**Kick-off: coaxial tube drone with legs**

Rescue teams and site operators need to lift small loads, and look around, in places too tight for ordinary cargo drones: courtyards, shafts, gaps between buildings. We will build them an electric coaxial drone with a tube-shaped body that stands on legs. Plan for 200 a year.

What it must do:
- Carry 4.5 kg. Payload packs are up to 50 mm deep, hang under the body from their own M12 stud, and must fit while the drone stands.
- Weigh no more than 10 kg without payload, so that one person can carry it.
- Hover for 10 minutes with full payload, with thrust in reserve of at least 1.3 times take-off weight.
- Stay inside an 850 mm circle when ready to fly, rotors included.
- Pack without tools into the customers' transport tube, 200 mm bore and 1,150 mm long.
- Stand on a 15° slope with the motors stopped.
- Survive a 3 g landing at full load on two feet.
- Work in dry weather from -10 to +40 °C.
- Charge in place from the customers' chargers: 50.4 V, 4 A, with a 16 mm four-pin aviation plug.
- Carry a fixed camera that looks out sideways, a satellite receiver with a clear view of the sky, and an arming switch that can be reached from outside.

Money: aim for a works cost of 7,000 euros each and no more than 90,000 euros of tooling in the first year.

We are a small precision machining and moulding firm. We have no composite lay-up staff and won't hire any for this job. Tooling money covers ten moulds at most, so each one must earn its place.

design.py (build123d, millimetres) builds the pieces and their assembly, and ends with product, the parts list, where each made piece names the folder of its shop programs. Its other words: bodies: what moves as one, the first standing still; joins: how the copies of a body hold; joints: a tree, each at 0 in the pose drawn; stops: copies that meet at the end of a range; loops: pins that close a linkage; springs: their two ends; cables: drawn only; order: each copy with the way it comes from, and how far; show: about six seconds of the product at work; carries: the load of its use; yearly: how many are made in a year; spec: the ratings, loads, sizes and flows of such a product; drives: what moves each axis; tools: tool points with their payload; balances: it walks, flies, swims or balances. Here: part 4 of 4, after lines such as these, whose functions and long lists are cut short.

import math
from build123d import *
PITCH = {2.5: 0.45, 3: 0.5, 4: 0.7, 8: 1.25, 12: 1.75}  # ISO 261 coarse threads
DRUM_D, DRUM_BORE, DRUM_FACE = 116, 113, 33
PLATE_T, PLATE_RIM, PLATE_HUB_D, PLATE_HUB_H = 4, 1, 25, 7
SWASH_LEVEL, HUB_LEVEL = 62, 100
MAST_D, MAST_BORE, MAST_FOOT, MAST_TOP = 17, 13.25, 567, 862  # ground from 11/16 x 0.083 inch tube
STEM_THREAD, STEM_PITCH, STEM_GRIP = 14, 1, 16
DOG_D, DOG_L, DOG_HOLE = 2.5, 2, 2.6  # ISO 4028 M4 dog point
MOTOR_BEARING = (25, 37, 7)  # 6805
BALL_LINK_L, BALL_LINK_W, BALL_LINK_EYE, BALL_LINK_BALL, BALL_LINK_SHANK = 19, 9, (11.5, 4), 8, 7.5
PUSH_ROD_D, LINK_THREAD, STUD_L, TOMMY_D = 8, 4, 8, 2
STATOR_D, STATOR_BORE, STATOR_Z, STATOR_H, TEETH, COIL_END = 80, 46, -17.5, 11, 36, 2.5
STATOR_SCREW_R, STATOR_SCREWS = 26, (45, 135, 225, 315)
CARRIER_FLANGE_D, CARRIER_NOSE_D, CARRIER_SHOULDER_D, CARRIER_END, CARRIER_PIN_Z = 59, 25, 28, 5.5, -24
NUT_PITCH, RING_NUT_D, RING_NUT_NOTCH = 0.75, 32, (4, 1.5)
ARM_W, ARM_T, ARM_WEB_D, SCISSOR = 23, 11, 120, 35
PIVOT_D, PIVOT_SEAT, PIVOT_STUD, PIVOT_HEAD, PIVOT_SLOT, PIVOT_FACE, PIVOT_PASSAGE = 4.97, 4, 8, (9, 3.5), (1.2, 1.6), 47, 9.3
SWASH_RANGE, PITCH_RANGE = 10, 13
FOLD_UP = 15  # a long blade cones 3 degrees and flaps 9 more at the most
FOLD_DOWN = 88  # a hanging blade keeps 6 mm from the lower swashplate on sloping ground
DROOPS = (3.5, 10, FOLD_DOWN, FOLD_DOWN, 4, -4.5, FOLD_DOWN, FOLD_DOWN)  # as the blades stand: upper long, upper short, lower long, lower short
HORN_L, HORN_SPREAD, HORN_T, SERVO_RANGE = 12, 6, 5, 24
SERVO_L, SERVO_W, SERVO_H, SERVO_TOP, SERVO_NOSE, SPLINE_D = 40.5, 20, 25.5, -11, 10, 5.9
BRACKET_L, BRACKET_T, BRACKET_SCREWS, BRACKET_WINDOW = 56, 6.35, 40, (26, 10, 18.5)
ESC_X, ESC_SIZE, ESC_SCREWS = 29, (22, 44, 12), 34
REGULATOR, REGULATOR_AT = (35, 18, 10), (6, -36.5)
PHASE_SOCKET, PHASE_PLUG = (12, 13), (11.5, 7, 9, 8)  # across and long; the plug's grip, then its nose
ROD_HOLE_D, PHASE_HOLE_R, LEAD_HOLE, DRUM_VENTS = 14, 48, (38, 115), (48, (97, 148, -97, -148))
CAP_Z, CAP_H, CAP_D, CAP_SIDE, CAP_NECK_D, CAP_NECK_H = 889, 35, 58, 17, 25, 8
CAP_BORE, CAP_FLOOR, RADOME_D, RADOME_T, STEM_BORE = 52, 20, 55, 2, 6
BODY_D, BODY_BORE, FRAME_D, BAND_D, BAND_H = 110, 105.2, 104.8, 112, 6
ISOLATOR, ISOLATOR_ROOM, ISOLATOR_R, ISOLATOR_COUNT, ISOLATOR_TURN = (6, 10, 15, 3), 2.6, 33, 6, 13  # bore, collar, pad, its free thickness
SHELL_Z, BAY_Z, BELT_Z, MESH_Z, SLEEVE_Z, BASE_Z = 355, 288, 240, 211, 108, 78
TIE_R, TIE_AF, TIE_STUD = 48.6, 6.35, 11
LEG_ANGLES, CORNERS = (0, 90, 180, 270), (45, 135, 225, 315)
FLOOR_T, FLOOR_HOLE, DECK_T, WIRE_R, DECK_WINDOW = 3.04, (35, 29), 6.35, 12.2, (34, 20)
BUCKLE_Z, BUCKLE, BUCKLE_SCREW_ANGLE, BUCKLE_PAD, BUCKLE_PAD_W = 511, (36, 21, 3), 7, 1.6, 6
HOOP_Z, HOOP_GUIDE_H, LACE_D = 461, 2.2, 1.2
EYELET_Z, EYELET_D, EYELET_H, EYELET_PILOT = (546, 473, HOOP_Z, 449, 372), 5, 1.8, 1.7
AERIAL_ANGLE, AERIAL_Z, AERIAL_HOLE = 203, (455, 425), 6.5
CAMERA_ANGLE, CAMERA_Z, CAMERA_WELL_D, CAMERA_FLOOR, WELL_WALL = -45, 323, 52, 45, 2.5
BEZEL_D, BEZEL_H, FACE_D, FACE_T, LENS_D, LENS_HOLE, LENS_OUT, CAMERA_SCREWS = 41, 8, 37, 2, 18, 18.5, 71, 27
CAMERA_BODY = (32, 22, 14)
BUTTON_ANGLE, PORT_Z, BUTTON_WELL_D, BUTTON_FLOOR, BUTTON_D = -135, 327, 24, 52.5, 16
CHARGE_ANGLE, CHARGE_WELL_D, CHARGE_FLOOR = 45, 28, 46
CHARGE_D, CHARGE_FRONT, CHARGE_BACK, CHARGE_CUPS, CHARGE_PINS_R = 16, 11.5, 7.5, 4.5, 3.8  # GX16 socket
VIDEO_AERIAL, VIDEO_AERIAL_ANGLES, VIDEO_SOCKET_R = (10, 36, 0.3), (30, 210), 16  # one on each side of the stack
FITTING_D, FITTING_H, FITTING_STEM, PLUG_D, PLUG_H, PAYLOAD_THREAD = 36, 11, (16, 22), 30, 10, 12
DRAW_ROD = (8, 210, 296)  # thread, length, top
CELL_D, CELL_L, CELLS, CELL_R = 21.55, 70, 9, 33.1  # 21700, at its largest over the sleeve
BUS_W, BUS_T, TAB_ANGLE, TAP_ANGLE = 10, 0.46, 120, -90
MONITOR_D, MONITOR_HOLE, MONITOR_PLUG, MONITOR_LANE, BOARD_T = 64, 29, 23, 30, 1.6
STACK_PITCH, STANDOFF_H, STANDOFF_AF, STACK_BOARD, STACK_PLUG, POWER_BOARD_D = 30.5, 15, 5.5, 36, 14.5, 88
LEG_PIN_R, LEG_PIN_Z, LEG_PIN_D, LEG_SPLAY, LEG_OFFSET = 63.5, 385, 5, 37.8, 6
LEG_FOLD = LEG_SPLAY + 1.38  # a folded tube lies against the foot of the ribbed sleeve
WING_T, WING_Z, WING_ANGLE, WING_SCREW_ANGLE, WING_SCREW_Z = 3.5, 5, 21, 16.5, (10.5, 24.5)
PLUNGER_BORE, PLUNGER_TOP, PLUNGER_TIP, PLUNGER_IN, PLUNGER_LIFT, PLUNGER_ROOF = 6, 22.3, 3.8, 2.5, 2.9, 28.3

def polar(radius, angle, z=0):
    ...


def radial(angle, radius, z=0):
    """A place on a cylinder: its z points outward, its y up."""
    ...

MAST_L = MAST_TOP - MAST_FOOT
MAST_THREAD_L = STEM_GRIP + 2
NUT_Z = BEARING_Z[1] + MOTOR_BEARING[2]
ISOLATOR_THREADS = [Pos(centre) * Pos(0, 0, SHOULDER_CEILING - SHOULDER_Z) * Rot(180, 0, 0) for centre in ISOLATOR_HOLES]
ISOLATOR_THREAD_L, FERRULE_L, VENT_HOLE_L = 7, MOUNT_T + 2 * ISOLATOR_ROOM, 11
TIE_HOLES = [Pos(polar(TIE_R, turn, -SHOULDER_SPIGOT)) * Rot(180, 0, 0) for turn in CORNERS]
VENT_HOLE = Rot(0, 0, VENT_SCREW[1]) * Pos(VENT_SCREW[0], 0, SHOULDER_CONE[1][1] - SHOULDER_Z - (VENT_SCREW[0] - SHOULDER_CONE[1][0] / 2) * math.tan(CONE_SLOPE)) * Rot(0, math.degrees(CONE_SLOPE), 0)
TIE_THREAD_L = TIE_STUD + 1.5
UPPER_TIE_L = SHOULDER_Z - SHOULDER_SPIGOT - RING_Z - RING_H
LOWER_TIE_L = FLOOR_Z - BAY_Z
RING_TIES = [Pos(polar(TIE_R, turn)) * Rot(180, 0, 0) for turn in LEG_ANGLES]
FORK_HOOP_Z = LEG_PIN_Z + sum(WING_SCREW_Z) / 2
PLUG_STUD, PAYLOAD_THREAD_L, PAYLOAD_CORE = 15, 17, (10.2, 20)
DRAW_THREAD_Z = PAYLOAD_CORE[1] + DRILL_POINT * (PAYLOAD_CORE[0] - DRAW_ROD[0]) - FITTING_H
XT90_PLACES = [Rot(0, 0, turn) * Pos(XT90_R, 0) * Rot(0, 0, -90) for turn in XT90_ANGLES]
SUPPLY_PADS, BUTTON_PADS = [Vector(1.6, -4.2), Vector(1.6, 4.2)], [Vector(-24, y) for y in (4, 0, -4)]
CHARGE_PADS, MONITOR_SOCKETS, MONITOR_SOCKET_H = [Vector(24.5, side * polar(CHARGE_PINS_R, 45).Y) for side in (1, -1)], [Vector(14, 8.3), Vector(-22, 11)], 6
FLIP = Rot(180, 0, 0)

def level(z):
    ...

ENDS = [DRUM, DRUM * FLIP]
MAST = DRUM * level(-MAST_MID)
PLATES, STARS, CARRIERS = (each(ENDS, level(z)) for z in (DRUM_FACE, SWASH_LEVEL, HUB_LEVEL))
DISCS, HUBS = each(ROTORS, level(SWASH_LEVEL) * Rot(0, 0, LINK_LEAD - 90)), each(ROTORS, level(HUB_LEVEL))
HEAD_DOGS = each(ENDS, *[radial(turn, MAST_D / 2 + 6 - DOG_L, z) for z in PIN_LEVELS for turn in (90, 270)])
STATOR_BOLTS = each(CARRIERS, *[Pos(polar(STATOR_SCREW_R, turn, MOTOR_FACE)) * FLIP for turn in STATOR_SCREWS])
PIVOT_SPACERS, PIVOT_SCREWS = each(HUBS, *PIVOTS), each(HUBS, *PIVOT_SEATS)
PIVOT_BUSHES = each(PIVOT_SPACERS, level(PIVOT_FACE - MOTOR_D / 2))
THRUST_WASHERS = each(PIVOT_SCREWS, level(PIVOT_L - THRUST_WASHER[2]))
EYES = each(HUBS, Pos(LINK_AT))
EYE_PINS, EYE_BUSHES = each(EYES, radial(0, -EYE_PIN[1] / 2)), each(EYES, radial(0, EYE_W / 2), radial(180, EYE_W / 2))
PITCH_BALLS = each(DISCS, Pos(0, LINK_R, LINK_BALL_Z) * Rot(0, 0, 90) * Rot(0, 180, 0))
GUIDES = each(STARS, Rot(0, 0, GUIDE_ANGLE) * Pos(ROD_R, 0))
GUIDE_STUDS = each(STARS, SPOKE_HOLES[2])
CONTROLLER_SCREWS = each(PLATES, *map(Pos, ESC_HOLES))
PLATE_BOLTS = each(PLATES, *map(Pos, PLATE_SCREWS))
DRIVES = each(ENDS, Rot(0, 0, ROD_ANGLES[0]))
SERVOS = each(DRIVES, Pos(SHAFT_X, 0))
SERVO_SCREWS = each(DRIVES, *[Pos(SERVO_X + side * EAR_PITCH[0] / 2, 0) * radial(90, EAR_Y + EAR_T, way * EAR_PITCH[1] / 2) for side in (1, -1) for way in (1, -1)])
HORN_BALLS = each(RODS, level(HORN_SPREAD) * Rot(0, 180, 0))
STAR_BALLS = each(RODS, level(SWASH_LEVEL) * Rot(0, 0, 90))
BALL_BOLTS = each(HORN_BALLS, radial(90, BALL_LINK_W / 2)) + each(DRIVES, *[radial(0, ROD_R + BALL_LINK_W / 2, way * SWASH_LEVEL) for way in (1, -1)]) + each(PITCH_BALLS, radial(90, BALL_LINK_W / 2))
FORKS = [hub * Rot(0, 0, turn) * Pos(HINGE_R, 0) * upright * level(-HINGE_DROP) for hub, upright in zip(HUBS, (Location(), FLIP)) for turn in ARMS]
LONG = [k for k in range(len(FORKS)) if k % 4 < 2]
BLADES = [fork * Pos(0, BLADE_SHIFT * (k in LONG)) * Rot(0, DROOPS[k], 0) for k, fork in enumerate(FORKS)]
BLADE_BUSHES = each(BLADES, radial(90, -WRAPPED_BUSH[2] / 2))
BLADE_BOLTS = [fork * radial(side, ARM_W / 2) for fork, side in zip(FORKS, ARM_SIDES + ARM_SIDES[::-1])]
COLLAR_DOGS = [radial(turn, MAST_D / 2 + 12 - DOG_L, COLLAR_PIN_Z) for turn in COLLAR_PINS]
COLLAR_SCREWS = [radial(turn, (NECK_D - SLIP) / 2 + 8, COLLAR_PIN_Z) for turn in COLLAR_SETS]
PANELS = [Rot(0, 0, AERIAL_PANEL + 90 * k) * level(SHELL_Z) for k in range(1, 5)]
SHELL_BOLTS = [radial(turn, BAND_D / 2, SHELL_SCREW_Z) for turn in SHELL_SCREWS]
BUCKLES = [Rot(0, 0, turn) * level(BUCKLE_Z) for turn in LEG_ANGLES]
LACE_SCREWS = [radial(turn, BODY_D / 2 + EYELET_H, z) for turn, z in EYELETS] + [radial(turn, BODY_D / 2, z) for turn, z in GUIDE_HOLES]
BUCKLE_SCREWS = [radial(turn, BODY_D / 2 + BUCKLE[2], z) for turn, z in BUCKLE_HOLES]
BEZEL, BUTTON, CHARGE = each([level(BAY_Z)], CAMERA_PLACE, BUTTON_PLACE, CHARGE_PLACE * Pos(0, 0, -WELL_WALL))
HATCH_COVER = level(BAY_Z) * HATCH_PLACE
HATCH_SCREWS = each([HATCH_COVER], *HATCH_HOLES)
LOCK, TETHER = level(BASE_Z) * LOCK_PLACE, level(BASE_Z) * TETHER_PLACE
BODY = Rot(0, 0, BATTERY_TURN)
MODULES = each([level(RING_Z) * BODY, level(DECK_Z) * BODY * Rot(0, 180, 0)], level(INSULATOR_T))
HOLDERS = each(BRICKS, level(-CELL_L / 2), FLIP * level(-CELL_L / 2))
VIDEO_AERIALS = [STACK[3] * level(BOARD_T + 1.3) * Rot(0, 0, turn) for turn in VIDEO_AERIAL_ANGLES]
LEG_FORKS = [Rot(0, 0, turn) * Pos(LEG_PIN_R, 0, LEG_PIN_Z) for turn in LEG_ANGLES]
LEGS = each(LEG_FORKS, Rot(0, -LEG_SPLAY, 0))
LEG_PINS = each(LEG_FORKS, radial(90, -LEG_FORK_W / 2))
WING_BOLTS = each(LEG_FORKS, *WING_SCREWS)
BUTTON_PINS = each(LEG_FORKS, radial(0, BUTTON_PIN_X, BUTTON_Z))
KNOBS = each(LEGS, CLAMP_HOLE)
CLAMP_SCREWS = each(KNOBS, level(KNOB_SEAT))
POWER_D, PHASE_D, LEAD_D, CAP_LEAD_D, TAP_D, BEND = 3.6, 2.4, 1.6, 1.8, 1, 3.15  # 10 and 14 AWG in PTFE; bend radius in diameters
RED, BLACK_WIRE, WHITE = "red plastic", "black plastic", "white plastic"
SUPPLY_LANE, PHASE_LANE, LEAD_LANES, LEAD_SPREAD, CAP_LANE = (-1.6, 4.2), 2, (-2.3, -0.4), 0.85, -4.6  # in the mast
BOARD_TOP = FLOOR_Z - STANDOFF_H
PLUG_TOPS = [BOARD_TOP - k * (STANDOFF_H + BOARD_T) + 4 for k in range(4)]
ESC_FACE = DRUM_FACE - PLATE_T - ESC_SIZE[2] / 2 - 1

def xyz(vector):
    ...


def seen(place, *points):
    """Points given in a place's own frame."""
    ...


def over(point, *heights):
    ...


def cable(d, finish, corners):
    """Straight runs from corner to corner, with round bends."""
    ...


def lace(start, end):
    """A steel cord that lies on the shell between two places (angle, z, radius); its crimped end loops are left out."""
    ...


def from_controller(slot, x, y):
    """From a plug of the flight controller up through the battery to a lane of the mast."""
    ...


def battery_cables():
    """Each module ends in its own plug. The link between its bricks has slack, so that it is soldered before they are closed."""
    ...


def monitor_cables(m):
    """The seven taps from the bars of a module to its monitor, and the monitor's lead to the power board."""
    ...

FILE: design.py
def bay_cables():
    cables = [cable(LEAD_D, finish, seen(BODY, *over(Vector(0, way * STACK_PLUG), BOARD_TOP - BOARD_T, PLUG_TOPS[1]))) for way, finish in ((1, WHITE), (-1, RED))]
    cables += [cable(LEAD_D, WHITE, seen(BODY, *over(Vector(0, STACK_PLUG), PLUG_TOPS[k] - 4 - BOARD_T, PLUG_TOPS[k + 1]))) for k in (1, 2)]
    back, under = CAMERA_BODY[2] + WELL_WALL - CAMERA_FLOOR, BOARD_TOP - BOARD_T
    cables += [cable(LEAD_D, WHITE, seen(BODY, (0, back, CAMERA_Z), (0, -STACK_PLUG - 2.5, CAMERA_Z)))]
    to_camera = ((-STACK_PLUG, under), (-STACK_PLUG, under - 5), (-23, under - 5), (-23, CAMERA_Z + 6), (back, CAMERA_Z + 6))
    cables += [cable(1.2, finish, seen(BODY, *[(x, y, z) for y, z in to_camera])) for x, finish in ((-4.6, RED), (1.5, BLACK_WIRE))]
    cables += [cable(1.2, finish, seen(BODY, *over(pad, PORT_Z + 1.4, under))) for pad, finish in zip(BUTTON_PADS, (RED, WHITE, BLACK_WIRE))]
    cables += [cable(LEAD_D, finish, seen(BODY, (CHARGE_FLOOR - WELL_WALL - CHARGE_BACK - CHARGE_CUPS, pad.Y, PORT_Z + abs(pad.Y)), *over(pad, PORT_Z + abs(pad.Y), under))) for pad, finish in zip(CHARGE_PADS, (RED, BLACK_WIRE))]
    cables += [cable(1.2, BLACK_WIRE, seen(place, (VIDEO_SOCKET_R + 1.7, 0, 0), (BODY_BORE / 2 - VIDEO_AERIAL[2], 0, 0))) for place in VIDEO_AERIALS]
    # the radio's aerial is a sleeve dipole, the run of its lead that stands outside the shell
    outside = [polar(radius, AERIAL_ANGLE, z) for radius, z in ((TIE_R, PLUG_TOPS[2] - 2), (TIE_R, AERIAL_Z[1] - 5), (BODY_D / 2 + 6, AERIAL_Z[1] + 7), (BODY_D / 2 + 5, AERIAL_Z[0] - 6), (TIE_R + 2, AERIAL_Z[0] + 3))]
    return cables + [cable(PHASE_D, BLACK_WIRE, seen(BODY, (-17, -2, PLUG_TOPS[2] - 2), (-30, -2, PLUG_TOPS[2] - 2)) + outside)]


def head_cables(r):
    end, x, y = ENDS[r], *SUPPLY_LANE
    exit_level, pad = (4, 7)[r], Vector(ESC_X - 6.5, -6)
    cables = [cable(POWER_D, (RED, BLACK_WIRE)[r], seen(BODY, *over(SUPPLY_PADS[r], BOARD_TOP)) + seen(end, (x, y, exit_level), *over(pad, exit_level, ESC_FACE)))]
    cables += [cable(POWER_D, (RED, BLACK_WIRE)[r], seen(end, *over(Vector(ESC_X + 2, -7), ESC_FACE, -ESC_FACE)))]
    channel, loop, dip = HUB_LEVEL + STATOR_Z - PHASE_D / 2 - 0.05, PHASE_HOLE_R, DRUM_FACE - PHASE_SOCKET[1] - 9
    for k, finish in enumerate((BLACK_WIRE, WHITE, RED)):
        side = (k - 1) * (PHASE_D + 0.1)
        to_socket = [(ESC_X + 3.5, ESC_FACE), (ESC_X + 3.5, dip), (loop, dip), (loop, DRUM_FACE - PHASE_SOCKET[1])]
        to_motor = [(loop, DRUM_FACE + PHASE_PLUG[1]), (loop, 49.5), (PHASE_LANE, 44.8), (PHASE_LANE, channel), (CARRIER_FLANGE_D / 2 + 0.5, channel)]
        cables += [cable(PHASE_D, finish, seen(end, *[(along, side, z) for along, z in corners])) for corners in (to_socket, to_motor)]
    (x, y), (long, wide, high), window = REGULATOR_AT, REGULATOR, BRACKET_WINDOW[2] + 2.5
    to_regulator = seen(end, (ESC_X - ESC_SIZE[0] / 2, -10, window + 4)) + seen(DRIVES[r], (x + long / 4, 0.6, window + 4), (x + long / 4, -10, window), (x + long / 4, y + wide / 2, window))
    cables += [cable(PHASE_D, RED, to_regulator), cable(PHASE_D, RED, seen(DRIVES[r], *over(Vector(x, y + wide / 4), DRUM_FACE - PLATE_T - high, SERVO_W / 2)))]
    for k, finish in enumerate((RED, BLACK_WIRE)):
        side, hole = (1 - 2 * k) * LEAD_SPREAD, polar(LEAD_HOLE[0] + 4 * k - 2, LEAD_HOLE[1])
        round_mast = [polar(25 + 2 * k, turn, z + 2 * k) for turn, z in (((45, 41), (85, 44)), ((-45, 41), (-100, 42), (-155, 44), (160, 44)))[r]]
        target = [*over(hole, SERVO_W / 2)] if k == 0 else [*over(hole, 16.5), *over(Vector(pad.X, 10), 16.5, ESC_FACE)]
        way_in = from_controller(((1, 3), (4, 0))[r][k], LEAD_LANES[r], side * (1 - 2 * r)) + seen(end, (LEAD_LANES[r], side, 42), (17 + 2 * k, side, 42))
        cables += [cable(LEAD_D, finish, way_in + seen(end, *round_mast, *over(hole, 45 + 2 * k), *target))]
    return cables


def laces(turn):
    """The cords of one quarter of the upper shell, on both sides of a leg."""
    r, (top, high, _, low, bottom), (lower_screw, upper_screw) = BODY_D / 2 + LACE_D / 2 + 0.3, EYELET_Z, (LEG_PIN_Z + z for z in WING_SCREW_Z)
    cords = [lace((turn + edge, z, r), (turn + 90 - edge, z, r)) for edge, z in ((18.9, BUCKLE_Z), (WING_ANGLE + 1, FORK_HOOP_Z))]
    cords += [lace((turn - 42.4, HOOP_Z, r), (turn + 42.4, HOOP_Z, r))]
    for side in (1, -1):
        cords += [lace((turn + side * 19.3, BUCKLE_Z + way * 10.6, r + 0.3), (turn + side * 43.2, z - way * 1.9, r)) for way, z in ((1, top), (-1, high))]
        cords += [lace((turn + side * 18.4, start + way * 2.3, r + 4.2), (turn + side * 43.3, z - way * 2, r)) for way, start, z in ((1, upper_screw, low), (-1, lower_screw, bottom))]
    return cords


CAP_LEAD = from_controller(2, CAP_LANE, 0) + seen(MAST, (CAP_LANE, 0, MAST_L - 35), (0, 0, MAST_L - 20), (0, 0, CAP_Z + CAP_FLOOR - MAST_FOOT))
CABLES = battery_cables() + monitor_cables(0) + monitor_cables(1) + bay_cables() + head_cables(0) + head_cables(1) + [cable(CAP_LEAD_D, BLACK_WIRE, CAP_LEAD)] + [cord for turn in LEG_ANGLES for cord in laces(turn)]

# ---------------------------------------------------------------- product
SIDES = ("upper", "lower")
BLADE_NAMES = [f"{side.capitalize()} {kind} blade-{n}" for side in SIDES for kind in ("long", "short") for n in (1, 2)]
PANEL_NAMES = ["Shell panel-1", "Shell panel-2", "Shell panel-3", "Aerial panel-1"]
BLADE_BODIES = [name.lower().replace("-", " ") for name in BLADE_NAMES]
ABOVE, BELOW = Location(), FLIP
BRIGHT, BLACK, STEEL, DARK = "aluminium", "black anodised", "stainless steel", "blackened steel"
AL6061, AL7075, STAINLESS = "aluminium 6061-T6", "aluminium 7075-T6", "stainless steel 303"


def at(place, x=0, y=0, z=0):
    return xyz((place * Pos(x, y, z)).position)


def way(place, x=0, y=0, z=1):
    return xyz((place * Pos(x, y, z)).position - place.position)


def of(name, unit=0, count=1):
    """The copies of a piece that belong to one unit: a rotor, a servo, a brick or a leg."""
    return [f"{name}-{unit * count + n + 1}" for n in range(count)]


def one(name, unit=0):
    return f"{name}-{unit + 1}"


def thread(d, place, start, end, male=False, pitch=None):
    return {"male": male, "d": d, "pitch": pitch or PITCH[d], "from": at(place, z=start), "to": at(place, z=end)}


def tapped_at(d, places, depth):
    return [thread(d, place, 0, -depth) for place in places]


def made(name, material, finish, threads=()):
    return {name: {"folder": name.lower().replace(" ", "_"), "material": material, "finish": finish, **({"threads": list(threads)} if threads else {})}}


def standard(name, size, finish=STEEL):
    return {name: {"bought": size, "finish": finish}}


def bought(name, sold_as, material, finish, grams, threads=(), **more):
    return {name: {"bought": sold_as, "material": material, "finish": finish, "grams": grams, **({"threads": list(threads)} if threads else {}), **more}}


MOTOR = "frameless brushless outrunner 88 x 16, 36 slots, 42 poles, 130 rpm/V, 50 V, 1500 W, 2500 W for 30 s"
SERVO = "brushless low-profile servo 40.5 x 20 x 25.5, steel gears, 3.5 N m, 0.09 s for 60 degrees, 8.4 V"
ISOLATOR_UNIT = "two-pad rubber isolator 15 mm with flanged steel ferrule, M4, 50 Shore A, 450 N/mm"
BALL_LINK, SWASH_BALL, BUTTON_UNIT = "ball link M4, 8 mm ball with 3 mm hole", "spherical plain bearing GE17, 17 x 30 x 14, PTFE lined", "panel push button 16 mm, latching changeover, flush, 3 A"
LINED_STRIP, CHARGE_UNIT = "mild steel strip with sintered bronze and PTFE lining", "GX aviation connector, 16 mm panel socket, 4 pins, 125 V, 5 A"
TIE_THREADS = {length: [thread(4, ABOVE, 0, TIE_STUD, True), thread(4, ABOVE, -length, TIE_THREAD_L - length)] for length in (UPPER_TIE_L, LOWER_TIE_L)}

PIECES = {
    **made("Mast", "stainless steel 304", STEEL, [thread(STEM_THREAD, level(MAST_L), 0, -MAST_THREAD_L, pitch=STEM_PITCH)]),
    **made("Cap stem", AL6061, BRIGHT, [thread(STEM_THREAD, ABOVE, *span, True, STEM_PITCH) for span in ((0, -STEM_GRIP), (CAP_Z - MAST_TOP, CAP_Z - MAST_TOP + STEM_GRIP))]),
    **made("Cap", AL6061, BRIGHT, [thread(STEM_THREAD, ABOVE, 0, CAP_FLOOR, pitch=STEM_PITCH)]),
    **made("Radome", "ABS", "light grey plastic"),
    **made("Drum plate", AL6061, BRIGHT),
    **made("Drum sleeve", AL6061, BLACK),
    **made("Guide bush", AL7075, BRIGHT),
    **made("Servo bracket", AL6061, BRIGHT),
    **made("Push rod", AL7075, BRIGHT),
    **made("Swash spacer", AL6061, BRIGHT),
    **made("Swash star", AL6061, BRIGHT),
    **made("Guide rod", "acetal (POM)", "black plastic"),
    **made("Swash disc", AL7075, BLACK),
    **made("Stator carrier", AL7075, BRIGHT, [thread(MOTOR_BEARING[0], ABOVE, NUT_Z - 1, CARRIER_END, True, NUT_PITCH)]),
    **made("Bell", AL7075, BRIGHT),
    **made("Bearing spacer", AL7075, BRIGHT),
    **made("Bearing nut", AL7075, BRIGHT, [thread(MOTOR_BEARING[0], ABOVE, 0, CARRIER_END - NUT_Z, pitch=NUT_PITCH)]),
    **made("Yoke", AL7075, BRIGHT),
    **made("Pivot spacer", "acetal (POM)", "black plastic"),
    **made("Pivot screw", "stainless steel 420", STEEL, [thread(4, ABOVE, 0, -PIVOT_STUD, True)]),
    **made("Pitch eye", STAINLESS, STEEL),
    **made("Blade fork", AL7075, BRIGHT),
    **made("Upper long blade", "PA6-GF30", "#232427 plastic"),
    **made("Upper short blade", "PA6-GF30", "#232427 plastic"),
    **made("Lower long blade", "PA6-GF30", "#232427 plastic"),
    **made("Lower short blade", "PA6-GF30", "#232427 plastic"),
    **made("Blade tang", "stainless steel 420", STEEL),
    **made("Trim weight", AL6061, BLACK),
    **made("Trim disc", AL6061, "red anodised"),
    **made("Counterweight", STAINLESS, STEEL),
    **made("Collar", AL6061, BLACK),
    **made("Shoulder", AL6061, BLACK, tapped_at(4, TIE_HOLES, TIE_THREAD_L) + tapped_at(4, ISOLATOR_THREADS, ISOLATOR_THREAD_L)),
    **made("Mast mount", AL7075, BLACK),
    **made("Upper tie rod", AL6061, BRIGHT, TIE_THREADS[UPPER_TIE_L]),
    **made("Lower tie rod", AL6061, BRIGHT, TIE_THREADS[LOWER_TIE_L]),
    **made("Leg ring", AL6061, BRIGHT, tapped_at(4, RING_TIES, TIE_THREAD_L - 3)),
    **made("Floor", AL6061, BRIGHT),
    **made("Deck", AL6061, BRIGHT, [thread(DRAW_ROD[0], ABOVE, 0, DECK_T)]),
    **made("Cell holder", "PC V0", "black plastic"),
    **made("Terminal bar", "copper", "copper"),
    **made("Link bar", "copper", "copper"),
    **made("Floor liner", "PA12", "black plastic"),
    **made("Deck liner", "PP V0", "black plastic"),
    **made("Brick insulator", "PP V0", "black plastic"),
    **made("Power board", "FR4", "green plastic"),
    **made("Shell panel", "ABS", "#1e1f21 plastic"),
    **made("Aerial panel", "ABS", "#1e1f21 plastic"),
    **made("Lace buckle", "PA12", "#1e1f21 plastic"),
    **made("Bay shell", "PA12", "#2a2b2d plastic"),
    **made("Battery hatch", "PA12", "#2a2b2d plastic"),
    **made("Camera bezel", AL6061, "red anodised"),
    **made("Camera face", "acrylic", "#9a8f92 plastic"),
    **made("Belt shell", "PA12", "#2a2b2d plastic"),
    **made("Mesh band", "PA12", "#18191a plastic"),
    **made("Ribbed sleeve", "ABS", "#38393c plastic"),
    **made("Bottom cap", "PA12", "#18191a plastic"),
    **made("Bottom fitting", AL7075, BRIGHT, [thread(PAYLOAD_THREAD, level(-FITTING_H), 0, PAYLOAD_THREAD_L), thread(DRAW_ROD[0], ABOVE, FITTING_STEM[1], DRAW_THREAD_Z)]),
    **made("Payload plug", AL6061, BLACK, [thread(PAYLOAD_THREAD, ABOVE, 0, PLUG_STUD, True)]),
    **made("Leg fork", AL7075, BLACK),
    **made("Lock plunger", "stainless steel 420", STEEL),
    **made("Lock button", "PA12", "#1e1f21 plastic"),
    **made("Lock spring", "stainless steel 304", STEEL),
    **made("Leg socket", AL7075, BLACK),
    **made("Clamp knob", AL6061, BLACK),
    **made("Leg tube", AL7075, BLACK),
    **made("Foot", "rubber EPDM", "black rubber"),
    **bought("Stator", MOTOR, "electrical steel", "dark grey paint", 185, tapped_at(3, [Pos(polar(STATOR_SCREW_R, turn)) * FLIP for turn in STATOR_SCREWS], 8)),
    **bought("Winding", MOTOR, "copper", "copper", 85),
    **bought("Magnet ring", MOTOR, "steel and neodymium", DARK, 88),
    **bought("Speed controller", "brushless speed controller 60 A, 80 A for 30 s, 18 to 52 V, CAN", "aluminium and FR4", "black plastic", 32, tapped_at(3, [Pos(0, side * ESC_SCREWS / 2) for side in (1, -1)], 5.5)),
    **bought("Servo case", SERVO, "aluminium", BLACK, 58),
    **bought("Servo shaft", SERVO, "steel", STEEL, 3, tapped_at(3, [radial(90, SERVO_TOP + 4)], 6)),
    **bought("Servo horn", "T horn for a 25-tooth spline, 12 mm", "aluminium", "red anodised", 3, tapped_at(3, [Pos(HORN_L, 0) * radial(90, -BALL_LINK_W / 2, side * HORN_SPREAD) for side in (1, -1)], HORN_T)),
    **bought("Servo regulator", "step-down regulator, 12 to 60 V in, 8.4 V 8 A out", "FR4", "blue plastic", 16),
    **bought("Phase socket", "round motor socket, 3 poles, 3.5 mm gold contacts, 60 A", "nylon and brass", "black plastic", 4),
    **bought("Phase plug", "round motor plug, 3 poles, 3.5 mm gold contacts, 60 A", "nylon and brass", "black plastic", 3),
    **bought("Battery socket", "XT90 board socket, 2 poles, 90 A", "nylon and brass", "yellow plastic", 7),
    **bought("Battery plug", "XT90 cable plug, 2 poles, 90 A", "nylon and brass", "yellow plastic", 8),
    **bought("Ball link", BALL_LINK, "nylon", "black plastic", 1, tapped_at(LINK_THREAD, [level(-BALL_LINK_L) * FLIP], STUD_L + 2)),
    **bought("Link ball", BALL_LINK, "steel", STEEL, 1.8),
    **bought("Guide stud", "ball stud M3, 4.8 mm ball", "steel", STEEL, 0.9, [thread(3, ABOVE, 0, -5, True)]),
    **bought("Swash ball", SWASH_BALL, "bearing steel", STEEL, 23),
    **bought("Swash ball race", SWASH_BALL, "bearing steel", DARK, 18),
    **bought("Swash bearing inner", "ball bearing 6807-2RS, 35 x 47 x 7", "bearing steel", STEEL, 11),
    **bought("Swash bearing outer", "ball bearing 6807-2RS, 35 x 47 x 7", "bearing steel", STEEL, 18),
    **standard("Motor bearing inner", "BEARING 6805"),
    **standard("Motor bearing outer", "BEARING 6805"),
    **bought("Mast circlip", "shaft circlip DIN 471 17 x 1, groove 16.2 x 1.1", "spring steel", DARK, 0.9, flexible=True),
    **bought("Blade bush", "wrapped composite bush 5 x 7 x 5", LINED_STRIP, "tin-plated steel", 0.71),
    **bought("Pivot bush", "wrapped composite bush 5 x 7 x 5", LINED_STRIP, "tin-plated steel", 0.71),
    **bought("Eye bush", "flanged wrapped composite bush 3 x 4.5 x 3", LINED_STRIP, "tin-plated steel", 0.3),
    **bought("Eye pin", "needle roller DIN 5402 3 x 13.8", "bearing steel", STEEL, 0.75),
    **bought("Thrust washer", "thrust washer 5 x 9 x 1, PTFE-filled polymer", "acetal (POM)", "grey plastic", 0.06),
    **bought("Isolator pad", ISOLATOR_UNIT, "rubber", "black rubber", 0.7),
    **bought("Isolator ferrule", ISOLATOR_UNIT, "stainless steel", STEEL, 2.3),
    **bought("Neck seal", "closed-cell foam washer 27 x 34 x 4", "foam", "black rubber", 0.2),
    **bought("Cap spring", "crest-to-crest wave spring 24 x 18, 9 free, 200 N at 4.5", "stainless spring steel", STEEL, 4),
    **bought("Disc spring", "disc spring 15 x 5.2 x 0.4, 0.95 high, 175 N", "spring steel 51CrV4", DARK, 0.49, flexible=True),
    **bought("Drum grommet", "push-in rubber grommet 12 x 9.6, 4 mm panel", "rubber", "black rubber", 0.3),
    **bought("Deck grommet", "push-in rubber grommet 7 x 5, 6.35 mm panel", "rubber", "black rubber", 0.2),
    **bought("Aerial bush", "silicone sleeve 4.6 x 2.8, 30 long", "silicone", "white plastic", 0.4),
    **bought("Blade bolt", "low head shoulder screw 5 x 23, M4", "stainless steel", STEEL, 5.4, [thread(4, level(-ARM_W), 0.2, -6.5, True)]),
    **bought("Head dog screw", "set screw with dog point ISO 4028 M4 x 6", "stainless steel", STEEL, 0.4, [thread(4, ABOVE, 0, DOG_L - 6, True)]),
    **bought("Collar dog screw", "set screw with dog point ISO 4028 M4 x 12", "stainless steel", STEEL, 0.9, [thread(4, ABOVE, 0, DOG_L - 12, True)]),
    **bought("Satellite antenna", "GNSS receiver with patch antenna and compass, 40 mm, 5 V", "ceramic and FR4", "light grey plastic", 24),
    **bought("Cell", "lithium-ion cell 21700, tabless, 3.6 V, 4.5 Ah, 60 A, 7 milliohm", "nickel-plated steel", "grey plastic", 70),
    **bought("Cell monitor", "6S battery protection and balancing board with thermistor, charge-permit contact and isolated CAN", "FR4", "green plastic", 11),
    **bought("Flight controller", "flight controller 30.5 x 30.5 with gyroscopes, accelerometers and barometer, 5 V 2 W", "FR4", "black plastic", 10),
    **bought("Radio", "command and telemetry radio 30.5 x 30.5, 5 V 2 W", "FR4", "blue plastic", 12),
    **bought("Video transmitter", "digital video transmitter 30.5 x 30.5, 5 V 5 W", "FR4", "black plastic", 18),
    **bought("Video aerial", "self-adhesive flexible 5.8 GHz dipole 10 x 36, with coaxial lead", "polyimide and copper", "black plastic", 0.6),
    **bought("Camera", "camera module with M12 lens, 5 V 1 W", "aluminium and glass", "black plastic", 28, tapped_at(2.5, [Pos(side * CAMERA_SCREWS / 2, 0) for side in (1, -1)], 7)),
    **bought("Arming button", BUTTON_UNIT, "stainless steel 304", DARK, 16, [thread(BUTTON_D, ABOVE, 0, -15, True, 1)]),
    **bought("Button nut", BUTTON_UNIT, "nickel brass", "nickel", 2.4, [thread(BUTTON_D, ABOVE, -2, -5, pitch=1)]),
    **bought("Charge socket", CHARGE_UNIT, "zinc alloy, nickel plated", "nickel", 11.8, [thread(CHARGE_D, ABOVE, 0, CHARGE_FRONT, True, 1)]),
    **bought("Charge socket nut", CHARGE_UNIT, "brass, nickel plated", "nickel", 1.4, [thread(CHARGE_D, ABOVE, 2, 4, pitch=1)]),
    **bought("Top standoff", "hexagon standoff M3 x 15, female-female, 5.5 across flats, brass", "brass", "brass", 2.64, [thread(3, ABOVE, end, STANDOFF_H / 2) for end in (0, STANDOFF_H)]),
    **bought("Stack standoff", "male-female hexagon standoff M3 x 15 + 6, 5.5 across flats, brass", "brass", "brass", 3.34, [thread(3, ABOVE, -0.75, -6, True), thread(3, level(STANDOFF_H), 0, -6)]),
    **standard("Controller screw", "ISO7380 M3x8"),
    **standard("Bracket screw", "ISO7380 M3x10"),
    **standard("Horn screw", "ISO7380 M3x6"),
    **standard("Servo screw", "ISO7380 M3x8"),
    **standard("Ball bolt", "ISO7380 M3x14"),
    **standard("Stator screw", "ISO7380 M3x8"),
    **standard("Isolator screw", "ISO7380 M4x16"),
    **standard("Fork dowel", "ISO2338 3x12"),
    **standard("Fork screw", "ISO7380 M4x18"),
    **standard("Blade washer", "NYLON M5", "black plastic"),
    **standard("Blade nut", "ISO10511 M4"),
    **standard("Trim screw", "ISO7380 M4x20", DARK),
    **standard("Counterweight screw", "ISO4762 M4x20"),
    **standard("Collar set screw", "ISO4026 M4x8"),
    **standard("Vent screw", "ISO7380 M3x6"),
    **standard("Frame screw", "ISO4762 M4x40"),
    **standard("Deck screw", "ISO4762 M4x16"),
    **standard("Battery stud", "ROD M4x168"),
    **standard("Battery nut", "ISO10511 M4"),
    **standard("Floor screw", "ISO10642 M3x8"),
    **standard("Stack screw", "ISO7380 M3x6"),
    **standard("Shell screw", "ISO7380 M3x10"),
    **standard("Lace screw", "TAPPING 2.2x4.5"),
    **standard("Buckle screw", "TAPPING 2.2x6.5"),
    **standard("Hatch screw", "TAPPING 2.2x6.5"),
    **standard("Camera screw", "ISO4762 M2.5x16"),
    **standard("Lock insert", "INSERT M4x8", "brass"),
    **standard("Lock screw", "ISO7380 M4x35"),
    **standard("Draw rod", "ROD M8x210"),
    **standard("Draw rod nut", "ISO4032 M8"),
    **standard("Wing screw", "ISO7380 M3x12"),
    **standard("Leg pin", "ISO2338 5x18"),
    **standard("Button pin", "ISO2338 2.5x14"),
    **standard("Clamp screw", "ISO4762 M4x30"),
}

# Screws in metal that have no lock nut, and the bearing nuts, are set with thread locker, which the joins leave out
BODIES, JOINS, JOINTS, LOOPS, STOPS, SPRINGS = {"frame": []}, [], [], [], [], []
CLEAR_TURN = 60  # the lower rotor turns this far, so that the long blades fold past it and the legs
# The blades as they fly. While they hang, the flight controller holds both servos centred.
ALL_OUT = {f"{body} fold": -droop for body, droop in zip(BLADE_BODIES, DROOPS)}


def joint(name, kind, on, moves, place, axis=(0, 0, 1), **more):
    JOINTS.append({"name": name, "type": kind, "on": on, "moves": moves, "at": at(place), "axis": way(place, *axis), **more})


def washers_of(blade):
    """The two washers beside a blade's root."""
    short = [k for k in range(len(FORKS)) if k not in LONG]
    return [one("Blade washer", blade), one("Disc spring", LONG.index(blade)) if blade in LONG else one("Blade washer", len(FORKS) + short.index(blade))]


def ball_with_bolt(ball):
    return [one("Link ball", ball), one("Ball bolt", ball)]


STAR_RODS = ((0, 3), (1, 2))  # the push rods that reach the upper and the lower star

for r, side in enumerate(SIDES):
    bell_body, yoke_body, link_body, star_body, disc_body, guide_body = (f"{side} {name}" for name in ("bell", "yoke", "pitch link", "star", "disc", "guide"))
    BODIES[bell_body] = [one("Bell", r), one("Magnet ring", r)] + [copy for name in ("Motor bearing outer", "Pivot spacer", "Pivot screw", "Thrust washer") for copy in of(name, r, 2)]
    BODIES[yoke_body] = [one("Yoke", r), one("Eye pin", r), *of("Pivot bush", r, 2), *of("Fork screw", r, 8)]
    BODIES[yoke_body] += [copy for name in ("Blade fork", "Fork dowel", "Blade bolt", "Blade nut") for copy in of(name, r, 4)] + [copy for k in range(4) for copy in washers_of(4 * r + k)]
    BODIES[link_body] = [one("Pitch eye", r), *of("Eye bush", r, 2), one("Ball link", 8 + r)]
    BODIES[star_body] = [one(name, r) for name in ("Swash star", "Swash ball race", "Swash bearing inner", "Guide stud")] + [copy for rod in STAR_RODS[r] for copy in ball_with_bolt(4 + rod)]
    BODIES[disc_body] = [one("Swash disc", r), one("Swash bearing outer", r), *ball_with_bolt(8 + r)]
    BODIES[guide_body] = [one("Guide rod", r)]
    joint(f"{side} rotor", "hinge", "frame", bell_body, HUBS[r])
    joint(f"{side} pitch", "hinge", bell_body, yoke_body, HUBS[r], (1, 0, 0), range=[-PITCH_RANGE, PITCH_RANGE], after=ALL_OUT)
    joint(f"{side} link", "hinge", yoke_body, link_body, EYES[r], (1, 0, 0), range=[-PITCH_RANGE - 2.5, PITCH_RANGE + 2.5], after=ALL_OUT)
    joint(f"{side} swash", "ball", "frame", star_body, STARS[r], range={"tilt": [-SWASH_RANGE, SWASH_RANGE], "lean": [-SWASH_RANGE, SWASH_RANGE], "turn": [-1, 1]}, after=ALL_OUT)
    joint(f"{side} disc", "hinge", star_body, disc_body, STARS[r])
    joint(f"{side} guide", "slide", "frame", guide_body, GUIDES[r], range=[-8, 8], after=ALL_OUT)
    LOOPS.append({"between": [link_body, disc_body], "type": "ball", "at": at(PITCH_BALLS[r]), "axis": way(PITCH_BALLS[r])})
    LOOPS.append({"between": [guide_body, star_body], "type": "slot", "at": at(GUIDES[r]), "axis": way(GUIDES[r], 0, 1, 0), "along": way(GUIDES[r], 1, 0, 0)})
    JOINS += [[one("Magnet ring", r), one("Bell", r), "glue"], [one("Guide bush", r), one("Drum plate", r), "press"], [one("Eye pin", r), one("Yoke", r), "press"]]
    JOINS += [[one("Ball link", 8 + r), one("Pitch eye", r), "glue"]]  # the link is locked once its blades track
    JOINS += [[one(name, r), one(seat, r), "glue"] for name, seat in (("Swash ball race", "Swash star"), ("Swash bearing inner", "Swash star"), ("Swash bearing outer", "Swash disc"))]
    JOINS += [[copy, one(seat, r), how] for name, seat, how in (("Pivot bush", "Yoke", "press"), ("Eye bush", "Pitch eye", "press"), ("Motor bearing outer", "Bell", "glue")) for copy in of(name, r, 2)]
    JOINS += [[one(name, r), one("Drum plate", r), how] for name, how in (("Drum grommet", "press"), ("Phase socket", "glue"), ("Servo regulator", "glue"))]
    JOINS += [[one("Phase plug", r), one("Phase socket", r), "press"]]
BODIES["upper yoke"] += ["Trim weight-1", "Trim disc-1", "Trim screw-1", "Counterweight-1", "Counterweight screw-1"]

for s, name in enumerate(("pitch servo", "roll servo")):
    BODIES[f"{name} horn"] = [one("Servo shaft", s), one("Servo horn", s), one("Horn screw", s), *ball_with_bolt(2 * s), *ball_with_bolt(2 * s + 1)]
    JOINS.append([one("Servo horn", s), one("Servo shaft", s), "press"])  # a 25-tooth spline under a screw
    joint(name, "hinge", "frame", f"{name} horn", SERVOS[s], (0, 1, 0), range=[-SERVO_RANGE, SERVO_RANGE], after=ALL_OUT)
    for rod in (2 * s, 2 * s + 1):
        body = f"push rod {rod + 1}"
        BODIES[body] = [one("Push rod", rod), one("Ball link", rod), one("Ball link", 4 + rod)]
        joint(f"{body} ball", "ball", f"{name} horn", body, HORN_BALLS[rod], range={"tilt": [-SERVO_RANGE, SERVO_RANGE], "lean": [-SERVO_RANGE, SERVO_RANGE], "turn": [-3, 3]}, after=ALL_OUT)
        LOOPS.append({"between": [body, f"{SIDES[rod in STAR_RODS[1]]} star"], "type": "ball", "at": at(STAR_BALLS[rod]), "axis": way(STAR_BALLS[rod])})

for k, (copy, body) in enumerate(zip(BLADE_NAMES, BLADE_BODIES)):
    ends = [-FOLD_UP - DROOPS[k], FOLD_DOWN - DROOPS[k]]
    seat = one("Blade tang", LONG.index(k)) if k in LONG else copy
    BODIES[body] = [copy, one("Blade bush", k)]
    if k in LONG:
        BODIES[body].append(seat)
        JOINS.append([copy, seat, "overmould"])
    joint(f"{body} fold", "hinge", f"{SIDES[k // 4]} yoke", body, FORKS[k], (0, 1, 0), range=ends, **({"holds_by": [washers_of(k)[1], copy], "after": {"lower rotor": CLEAR_TURN}} if k in LONG else {"holds_by": "load"}))
    STOPS += [{"joint": f"{body} fold", "at": end, "between": [copy, one("Blade fork", k)]} for end in ends]
    JOINS += [[one("Blade bush", k), seat, "press"], [one("Fork dowel", k), one("Blade fork", k), "press"]]

for k, place in enumerate(LEG_FORKS):
    leg, lock = f"leg {k + 1}", f"lock {k + 1}"
    BODIES[leg] = [one(name, k) for name in ("Leg socket", "Leg tube", "Foot", "Clamp knob", "Clamp screw")]
    BODIES[lock] = [one(name, k) for name in ("Lock plunger", "Button pin", "Lock button")]
    joint(f"{lock} lift", "slide", "frame", lock, place, range=[0, PLUNGER_LIFT])
    joint(f"{leg} fold", "hinge", "frame", leg, place, (0, 1, 0), range=[0, LEG_FOLD], after={f"{lock} lift": PLUNGER_LIFT}, lifted=True, holds_by=[one("Lock plunger", k), one("Leg socket", k)])
    STOPS += [{"joint": f"{leg} fold", "at": 0, "between": [one("Leg socket", k), one("Leg fork", k)]}, {"joint": f"{leg} fold", "at": LEG_FOLD, "between": [one("Leg tube", k), "Ribbed sleeve-1"]}]
    STOPS += [{"joint": f"{lock} lift", "at": 0, "between": [one("Lock plunger", k), one("Leg socket", k)]}, {"joint": f"{lock} lift", "at": PLUNGER_LIFT, "between": [one("Button pin", k), one("Leg fork", k)]}]
    SPRINGS.append({"copy": one("Lock spring", k), "from": ["frame", at(place, z=PLUNGER_ROOF)], "to": [lock, at(place, z=PLUNGER_TOP)]})
    JOINS += [[one(a, k), one(b, k), how] for a, b, how in (("Leg pin", "Leg fork", "press"), ("Button pin", "Lock plunger", "glue"), ("Lock button", "Button pin", "glue"), ("Leg tube", "Leg socket", "clamp"), ("Foot", "Leg tube", "press"))]

JOINS += [["Radome-1", "Cap-1", "glue"], ["Satellite antenna-1", "Cap-1", "glue"], ["Aerial bush-1", "Leg ring-1", "press"]] + [[copy, "Deck-1", "press"] for copy in of("Deck grommet", 0, 3)]
JOINS.append(["Lock insert-1", "Bottom cap-1", "press"])  # knurled and set in hot
JOINS += [[copy, "Bay shell-1", "glue"] for copy in of("Video aerial", 0, 2)]
JOINS += [join for m in range(len(MODULES)) for join in ([one("Battery socket", m), "Power board-1", "solder"], [one("Battery plug", m), one("Battery socket", m), "press"])]
# The cells of a brick stand three up, three down and three up, with a paper ring round each plus pole; they are drawn as plain cans
for k in range(len(HOLDERS)):
    first, turn = round(TAB_ANGLE * CELLS / 360) - 1, -1 if k % 2 else 1
    cells = [of("Cell", k // 2, CELLS)[turn * (first + n) % CELLS] for n in range(CELLS)]
    JOINS += [[one("Terminal bar" if n < 3 else "Link bar", k), copy, "weld"] for n, copy in enumerate(cells)]


# ---------------------------------------------------------------- order of assembly
def put(copies, place, travel):
    """Copies that come in along the z of a place."""
    return [{"put": [copies] if isinstance(copies, str) else copies, "from": way(place), "travel": travel}]


def fit(name, places, travel, unit=0, count=None):
    """Screws or pins, each along its own axis."""
    count = count or len(places)
    return [step for n in range(unit * count, (unit + 1) * count) for step in put(one(name, n), places[n], travel)]


def group(name, first, *steps):
    return [{"group": name, "steps": [{"put": [first] if isinstance(first, str) else first}] + [step for some in steps for step in some]}]


def link_pair(ball):
    return [one("Ball link", ball), one("Link ball", ball)]


def servo_steps(s):
    rods = (2 * s, 2 * s + 1)
    steps = [step for rod in rods for step in group(f"push rod {rod + 1}", one("Push rod", rod), put(link_pair(rod), HORN_BALLS[rod], 10), put(link_pair(4 + rod), STAR_BALLS[rod], 10))]
    shaft = SERVOS[s] * radial(90, 0)
    horn = put(one("Servo horn", s), shaft, 8) + put(one("Horn screw", s), shaft, 8)
    fitted = [put(f"@push rod {rod + 1}", shaft, 15) + fit("Ball bolt", BALL_BOLTS, 16, rod, 1) for rod in rods]
    return steps + group(f"servo {s + 1}", one("Servo bracket", s), put([one("Servo case", s), one("Servo shaft", s)], shaft, 30), fit("Servo screw", SERVO_SCREWS, 10, s, 4), horn, *fitted)


def plate_steps(r):
    outside = put([one("Guide bush", r), one("Drum grommet", r)], PLATES[r], 8)
    inside = put([one(name, r) for name in ("Speed controller", "Phase socket", "Servo regulator")], PLATES[r] * FLIP, 10)
    return group(f"{SIDES[r]} plate", one("Drum plate", r), outside, inside, fit("Controller screw", CONTROLLER_SCREWS, 10, r, 2))


def swash_steps(r):
    up = STARS[r]
    steps = put([one("Swash ball", r), one("Swash ball race", r)], up * FLIP, 15) + put([one("Swash bearing inner", r), one("Swash bearing outer", r)], up, 10) + put(one("Swash disc", r), up, 10)
    return group(f"{SIDES[r]} swashplate", one("Swash star", r), steps, fit("Guide stud", GUIDE_STUDS, 14, r, 1), put(one("Guide rod", r), GUIDE_STUDS[r], 12))


def hub_steps(r):
    side, up, down = SIDES[r], HUBS[r], HUBS[r] * FLIP
    steps = group(f"{side} stator", one("Stator carrier", r), put([one("Stator", r), one("Winding", r)], up, 30), fit("Stator screw", STATOR_BOLTS, 10, r, 4))
    steps += group(f"{side} pitch link", one("Pitch eye", r), fit("Eye bush", EYE_BUSHES, 8, r, 2), put(link_pair(8 + r), down, 10))
    steps += group(f"{side} yoke", one("Yoke", r), fit("Pivot bush", PIVOT_BUSHES, 35, r, 2))
    motor = put(one("Magnet ring", r), down, 15)
    first, second = ([one("Motor bearing inner", n), one("Motor bearing outer", n)] for n in (2 * r, 2 * r + 1))
    motor += put(first, down, 15) + put(one("Bearing spacer", r), up, 15) + put(second, up, 15)
    motor += put(f"@{side} stator", down, 30) + put(one("Bearing nut", r), up, 10) + put(f"@{side} yoke", up, 30)
    motor += put(of("Pivot spacer", r, 2), up, 15) + fit("Thrust washer", THRUST_WASHERS, 30, r, 2) + fit("Pivot screw", PIVOT_SCREWS, 50, r, 2)
    motor += put(f"@{side} pitch link", down, 15) + fit("Eye pin", EYE_PINS, 16, r, 1)
    for k in range(4 * r, 4 * r + 4):
        steps += group(f"fork {k + 1}", one("Blade fork", k), put(one("Fork dowel", k), ABOVE, 8))
        motor += put(f"@fork {k + 1}", BELOW, 10) + put(of("Fork screw", k, 2), ABOVE, 20)
    return steps + group(f"{side} hub", one("Bell", r), motor)


def rotor_steps(r):
    up = ENDS[r]
    steps = put(one("Mast circlip", r), up, 150) + put(one("Swash spacer", r), up, 150) + swash_steps(r) + put(f"@{SIDES[r]} swashplate", up, 180)
    steps += [step for rod in STAR_RODS[r] for step in fit("Ball bolt", BALL_BOLTS, 16, 4 + rod, 1)]
    return steps + hub_steps(r) + put(f"@{SIDES[r]} hub", up, 140) + fit("Head dog screw", HEAD_DOGS, 8, 2 * r + 1, 2) + fit("Ball bolt", BALL_BOLTS, 16, 8 + r, 1) + put(one("Phase plug", r), up, 9)


def blade_steps(k):
    """A long blade is moulded round its tang."""
    first, moulded = (one("Blade tang", LONG.index(k)), put(BLADE_NAMES[k], BLADES[k] * radial(0, 0), 45)) if k in LONG else (BLADE_NAMES[k], [])
    steps = group(BLADE_BODIES[k], first, moulded, put(one("Blade bush", k), BLADE_BUSHES[k], 10)) + put(f"@{BLADE_BODIES[k]}", FORKS[k] * radial(0, 0), 25)
    return steps + put(washers_of(k), BLADES[k] * FLIP if k in LONG else FORKS[k] * radial(0, 0), 20) + put(one("Blade nut", k), FORKS[k] * radial(0, 0), 20) + fit("Blade bolt", BLADE_BOLTS, 32, k, 1)


def module_steps(m):
    """A liner, two bricks with their insulators and the monitor go over the studs; the module is wired on the bench."""
    up = MODULES[m]
    steps = put(("Floor liner-1", "Deck liner-1")[m], up, 220)
    for b in (2 * m, 2 * m + 1):
        bars = [put([one("Terminal bar", k), one("Link bar", k)], HOLDERS[k] * FLIP, 5) for k in (2 * b, 2 * b + 1)]
        steps += group(f"brick {b + 1}", one("Cell holder", 2 * b), put(of("Cell", b, CELLS), up, 10), put(one("Cell holder", 2 * b + 1), up, 10), *bars) + put(f"@brick {b + 1}", up, 220) + put(one("Brick insulator", b), up, 150)
    return steps + put(one("Cell monitor", m), up, 70) + put(of("Battery nut", 2 + m, 2), up, 15)


def plug_step(m):
    """A battery plug goes in through the hatch."""
    moves = ((0, 0, -21), (-XT90_PLACES[m].position.X / 2, 0, 0), (0, 45, 0))
    return [{"put": [one("Battery plug", m)], "path": [way(BODY, *move) for move in moves]}]


def leg_steps(k):
    fork, leg = LEG_FORKS[k], LEGS[k]
    lock = put(one("Lock spring", k), BELOW, 40) + put(one("Lock plunger", k), BELOW, 35) + fit("Button pin", BUTTON_PINS, 12, k, 1) + put(one("Lock button", k), BUTTON_PINS[k], 8)
    hinge = put(one("Leg socket", k), BELOW, 30) + fit("Leg pin", LEG_PINS, 20, k, 1)
    tube = put(one("Clamp knob", k), KNOBS[k], 8) + fit("Clamp screw", CLAMP_SCREWS, 32, k, 1) + put(one("Leg tube", k), leg * FLIP, 30) + put(one("Foot", k), leg * FLIP, 40)
    return group(f"leg {k + 1}", one("Leg fork", k), lock, hinge, tube) + put(f"@leg {k + 1}", fork * radial(0, 0), 20) + fit("Wing screw", WING_BOLTS, 14, k, 4)


# Wiring, which the steps leave out, simplified: no wire stands out of a slot while a piece slides over it. A plate's leads go into the mast once the
# plate is on. A motor's phases go into their slot with the hub held high, and are drawn out below the swashplate as the open slot in the carrier's nose
# comes down over them; their crimped contacts then snap into the plug. The boards are wired dead, the battery is plugged in last, and the lacing follows.
ORDER = [{"put": ["Mast-1"]}] + plate_steps(1) + put("@lower plate", BELOW, 180) + fit("Head dog screw", HEAD_DOGS, 8, 2, 2)
ORDER += servo_steps(0) + servo_steps(1) + put("@servo 1", ABOVE, 180) + put("@servo 2", ABOVE, 180) + fit("Bracket screw", PLATE_BOLTS, 12, 1, 4) + put("Drum sleeve-1", ABOVE, 150)
ORDER += plate_steps(0) + put("@upper plate", ABOVE, 100) + fit("Bracket screw", PLATE_BOLTS, 12, 0, 4) + fit("Head dog screw", HEAD_DOGS, 8, 0, 2) + rotor_steps(0) + rotor_steps(1)
ORDER += [step for copy in ("Trim weight-1", "Trim disc-1", "Trim screw-1", "Counterweight-1", "Counterweight screw-1", "Cap stem-1", "Cap-1", "Satellite antenna-1", "Radome-1") for step in put(copy, ABOVE, 22)]
ORDER += group("mast mount", "Mast mount-1", put(of("Isolator pad", 0, 2 * ISOLATOR_COUNT)[::2] + ["Neck seal-1"], ABOVE, 45), put(of("Isolator pad", 0, 2 * ISOLATOR_COUNT)[1::2], BELOW, 8), put(of("Isolator ferrule", 0, ISOLATOR_COUNT), BELOW, 12))
ORDER += group("shoulder", "Shoulder-1", put("@mast mount", BELOW, 65), put(of("Isolator screw", 0, ISOLATOR_COUNT), BELOW, 20))
ORDER += put("Collar-1", BELOW, 55) + put("@shoulder", BELOW, 50) + put("Mast circlip-3", BELOW, 25) + fit("Collar dog screw", COLLAR_DOGS, 14) + fit("Collar set screw", COLLAR_SCREWS, 10)
ORDER += put("Vent screw-1", VENT_HOLE, 8) + put(of("Upper tie rod", 0, 4), BELOW, 14)
ORDER += group("upper battery", "Floor-1", put(of("Top standoff", 0, 4), BELOW, 10), put(of("Floor screw", 0, 4), ABOVE, 10), put(of("Battery stud", 0, 2), ABOVE, 15), put(of("Battery nut", 0, 2), BELOW, 12), module_steps(0), put("Leg ring-1", ABOVE, 170), put("Aerial bush-1", BELOW, 35))
ORDER += put("@upper battery", BELOW, 150) + put(of("Frame screw", 0, 4), BELOW, 45) + put(of("Lower tie rod", 0, 4), BELOW, 14)
ORDER += group("power board", "Power board-1", put(of("Battery socket", 0, 2), BELOW, 8)) + put("@power board", BELOW, 90)
ORDER += [step for k, board in enumerate(("Flight controller-1", "Radio-1", "Video transmitter-1")) for step in put(of("Stack standoff", k, 4), BELOW, 10) + put(board, BELOW, 70)] + put(of("Stack screw", 0, 4), BELOW, 10)
ORDER += [step for k, copy in enumerate(PANEL_NAMES) for step in put(copy, PANELS[k] * radial(0, 0), 25) + fit("Shell screw", SHELL_BOLTS, 12, k, 1)]
ORDER += [step for k, place in enumerate(BUCKLES) for step in put(one("Lace buckle", k), place * radial(0, 0), 8)]
ORDER += fit("Buckle screw", BUCKLE_SCREWS, 9) + fit("Lace screw", LACE_SCREWS, 7)
ORDER += group("camera bay", "Bay shell-1", put("Camera-1", BEZEL * FLIP, 32), put("Camera bezel-1", BEZEL, 30), put("Camera face-1", BEZEL, 25), put(of("Camera screw", 0, 2), BEZEL, 20), put("Arming button-1", BUTTON, 40), put("Button nut-1", BUTTON * FLIP, 35), put("Charge socket-1", CHARGE * FLIP, 15), put("Charge socket nut-1", CHARGE, 15), *[put(one("Video aerial", k), place * radial(180, 0), 10) for k, place in enumerate(VIDEO_AERIALS)])
ORDER += put("@camera bay", BELOW, 80) + group("deck", "Deck-1", put(of("Deck grommet", 0, 3), ABOVE, 10), put("Draw rod-1", BELOW, 18), put("Draw rod nut-1", ABOVE, 12), put(of("Battery stud", 1, 2), BELOW, 15), put(of("Battery nut", 1, 2), ABOVE, 10), module_steps(1))
ORDER += put("@deck", BELOW, 15) + put(of("Deck screw", 0, 4), BELOW, 18) + [step for copy in ("Belt shell-1", "Mesh band-1", "Ribbed sleeve-1") for step in put(copy, BELOW, 220)]
ORDER += group("bottom cap", "Bottom cap-1", put("Lock insert-1", LOCK, 10)) + put("@bottom cap", BELOW, 35) + put("Cap spring-1", BELOW, 10) + put("Bottom fitting-1", BELOW, 28) + put("Payload plug-1", BELOW, 12)
ORDER += put("Lock screw-1", LOCK, 38) + put(one("Lace screw", len(LACE_SCREWS)), TETHER, 7)
ORDER += [step for k in range(len(LEGS)) for step in leg_steps(k)] + [step for k in range(len(FORKS)) for step in blade_steps(k)]
ORDER += plug_step(0) + plug_step(1) + put("Battery hatch-1", HATCH_COVER * radial(0, 0), 10) + fit("Hatch screw", HATCH_SCREWS, 9)

product = {
    "name": "Coaxial tube drone",
    "yearly": 200,
    "pieces": PIECES,
    "bodies": BODIES,
    "joins": JOINS,
    "joints": JOINTS,
    "loops": LOOPS,
    "stops": STOPS,
    "springs": SPRINGS,
    # A hover at 13 kg takes 2.8 N m on each rotor, at 3,200 rpm above and 3,600 below; the motors give 1.5 times that thrust down to 3.35 V a cell.
    # Full cyclic pitch asks 1.1 N m rms of a servo in a hover, with peaks of 1.9, and of 3.4 at that thrust.
    "drives": [{"joint": f"{side} rotor", "by": [one("Stator", r), one("Magnet ring", r)], "rated": 3, "peak": 5, "speed": 27000} for r, side in enumerate(SIDES)]
    + [{"joint": name, "by": [one("Servo case", s), one("Servo shaft", s)], "rated": 1.2, "peak": 3.5, "speed": 660} for s, name in enumerate(("pitch servo", "roll servo"))],
    "tools": [{"on": "Bottom fitting-1", "at": [0, 0, BASE_Z - FITTING_H], "payload_kg": 4.5}],
    "carries": [{"on": ["Bottom fitting-1"], "newtons": 45}],
    "balances": True,
    # 43 V (36 to 50), 57 A in a hover and 110 A for seconds: two 6S modules, each on its own XT90 plug, are put in series by the power board; through its
    #   125 A fuse and three transistors, which only the arming button turns on and off; a 10 AWG pair up the mast to the two speed controllers; three 14 AWG
    #   phases to each motor. Nothing trips in flight: the monitors report, and the flight controller lands. Switched off, the board draws nothing.
    # 8.4 V 8 A, from a regulator beside each servo, which hangs on a speed controller's supply pads. The red leads bring the servos only their pulses.
    # 5 V 5 A, from the power board: flight controller, radio, video transmitter, camera and the satellite antenna, whose lead runs up the whole mast.
    # 50.4 V 4 A, from an outside charger: through the charge socket, and a 5 A fuse, a diode and a transistor on the power board, which conducts only
    #   while both monitors find every cell group inside its limits of voltage and temperature.
    # CAN, from the flight controller: the speed controllers, by the black leads, and the two cell monitors, by way of the power board.
    "cables": CABLES,
    "order": ORDER,
    "show": [
        {"move": {"upper rotor": 180, "lower rotor": 180, **ALL_OUT}, "seconds": 1.5},
        {"move": {"upper rotor": 900, "lower rotor": 900, "pitch servo": 18}, "seconds": 1.2, "steady": True},
        {"move": {"upper rotor": 1620, "lower rotor": 1620, "pitch servo": -6, "roll servo": -17}, "seconds": 1.2, "steady": True},
        {"move": {"upper rotor": 2340, "lower rotor": 2340, "pitch servo": -12, "roll servo": 12}, "seconds": 1.2, "steady": True},
        {"move": {"upper rotor": 2880, "lower rotor": 2880, "pitch servo": 0, "roll servo": 0}, "seconds": 1, "steady": True},
    ],
    "spec": {"grams": 8500, "loads": [{"joint": "leg 1 fold", "newton_metres": 55}]},
}
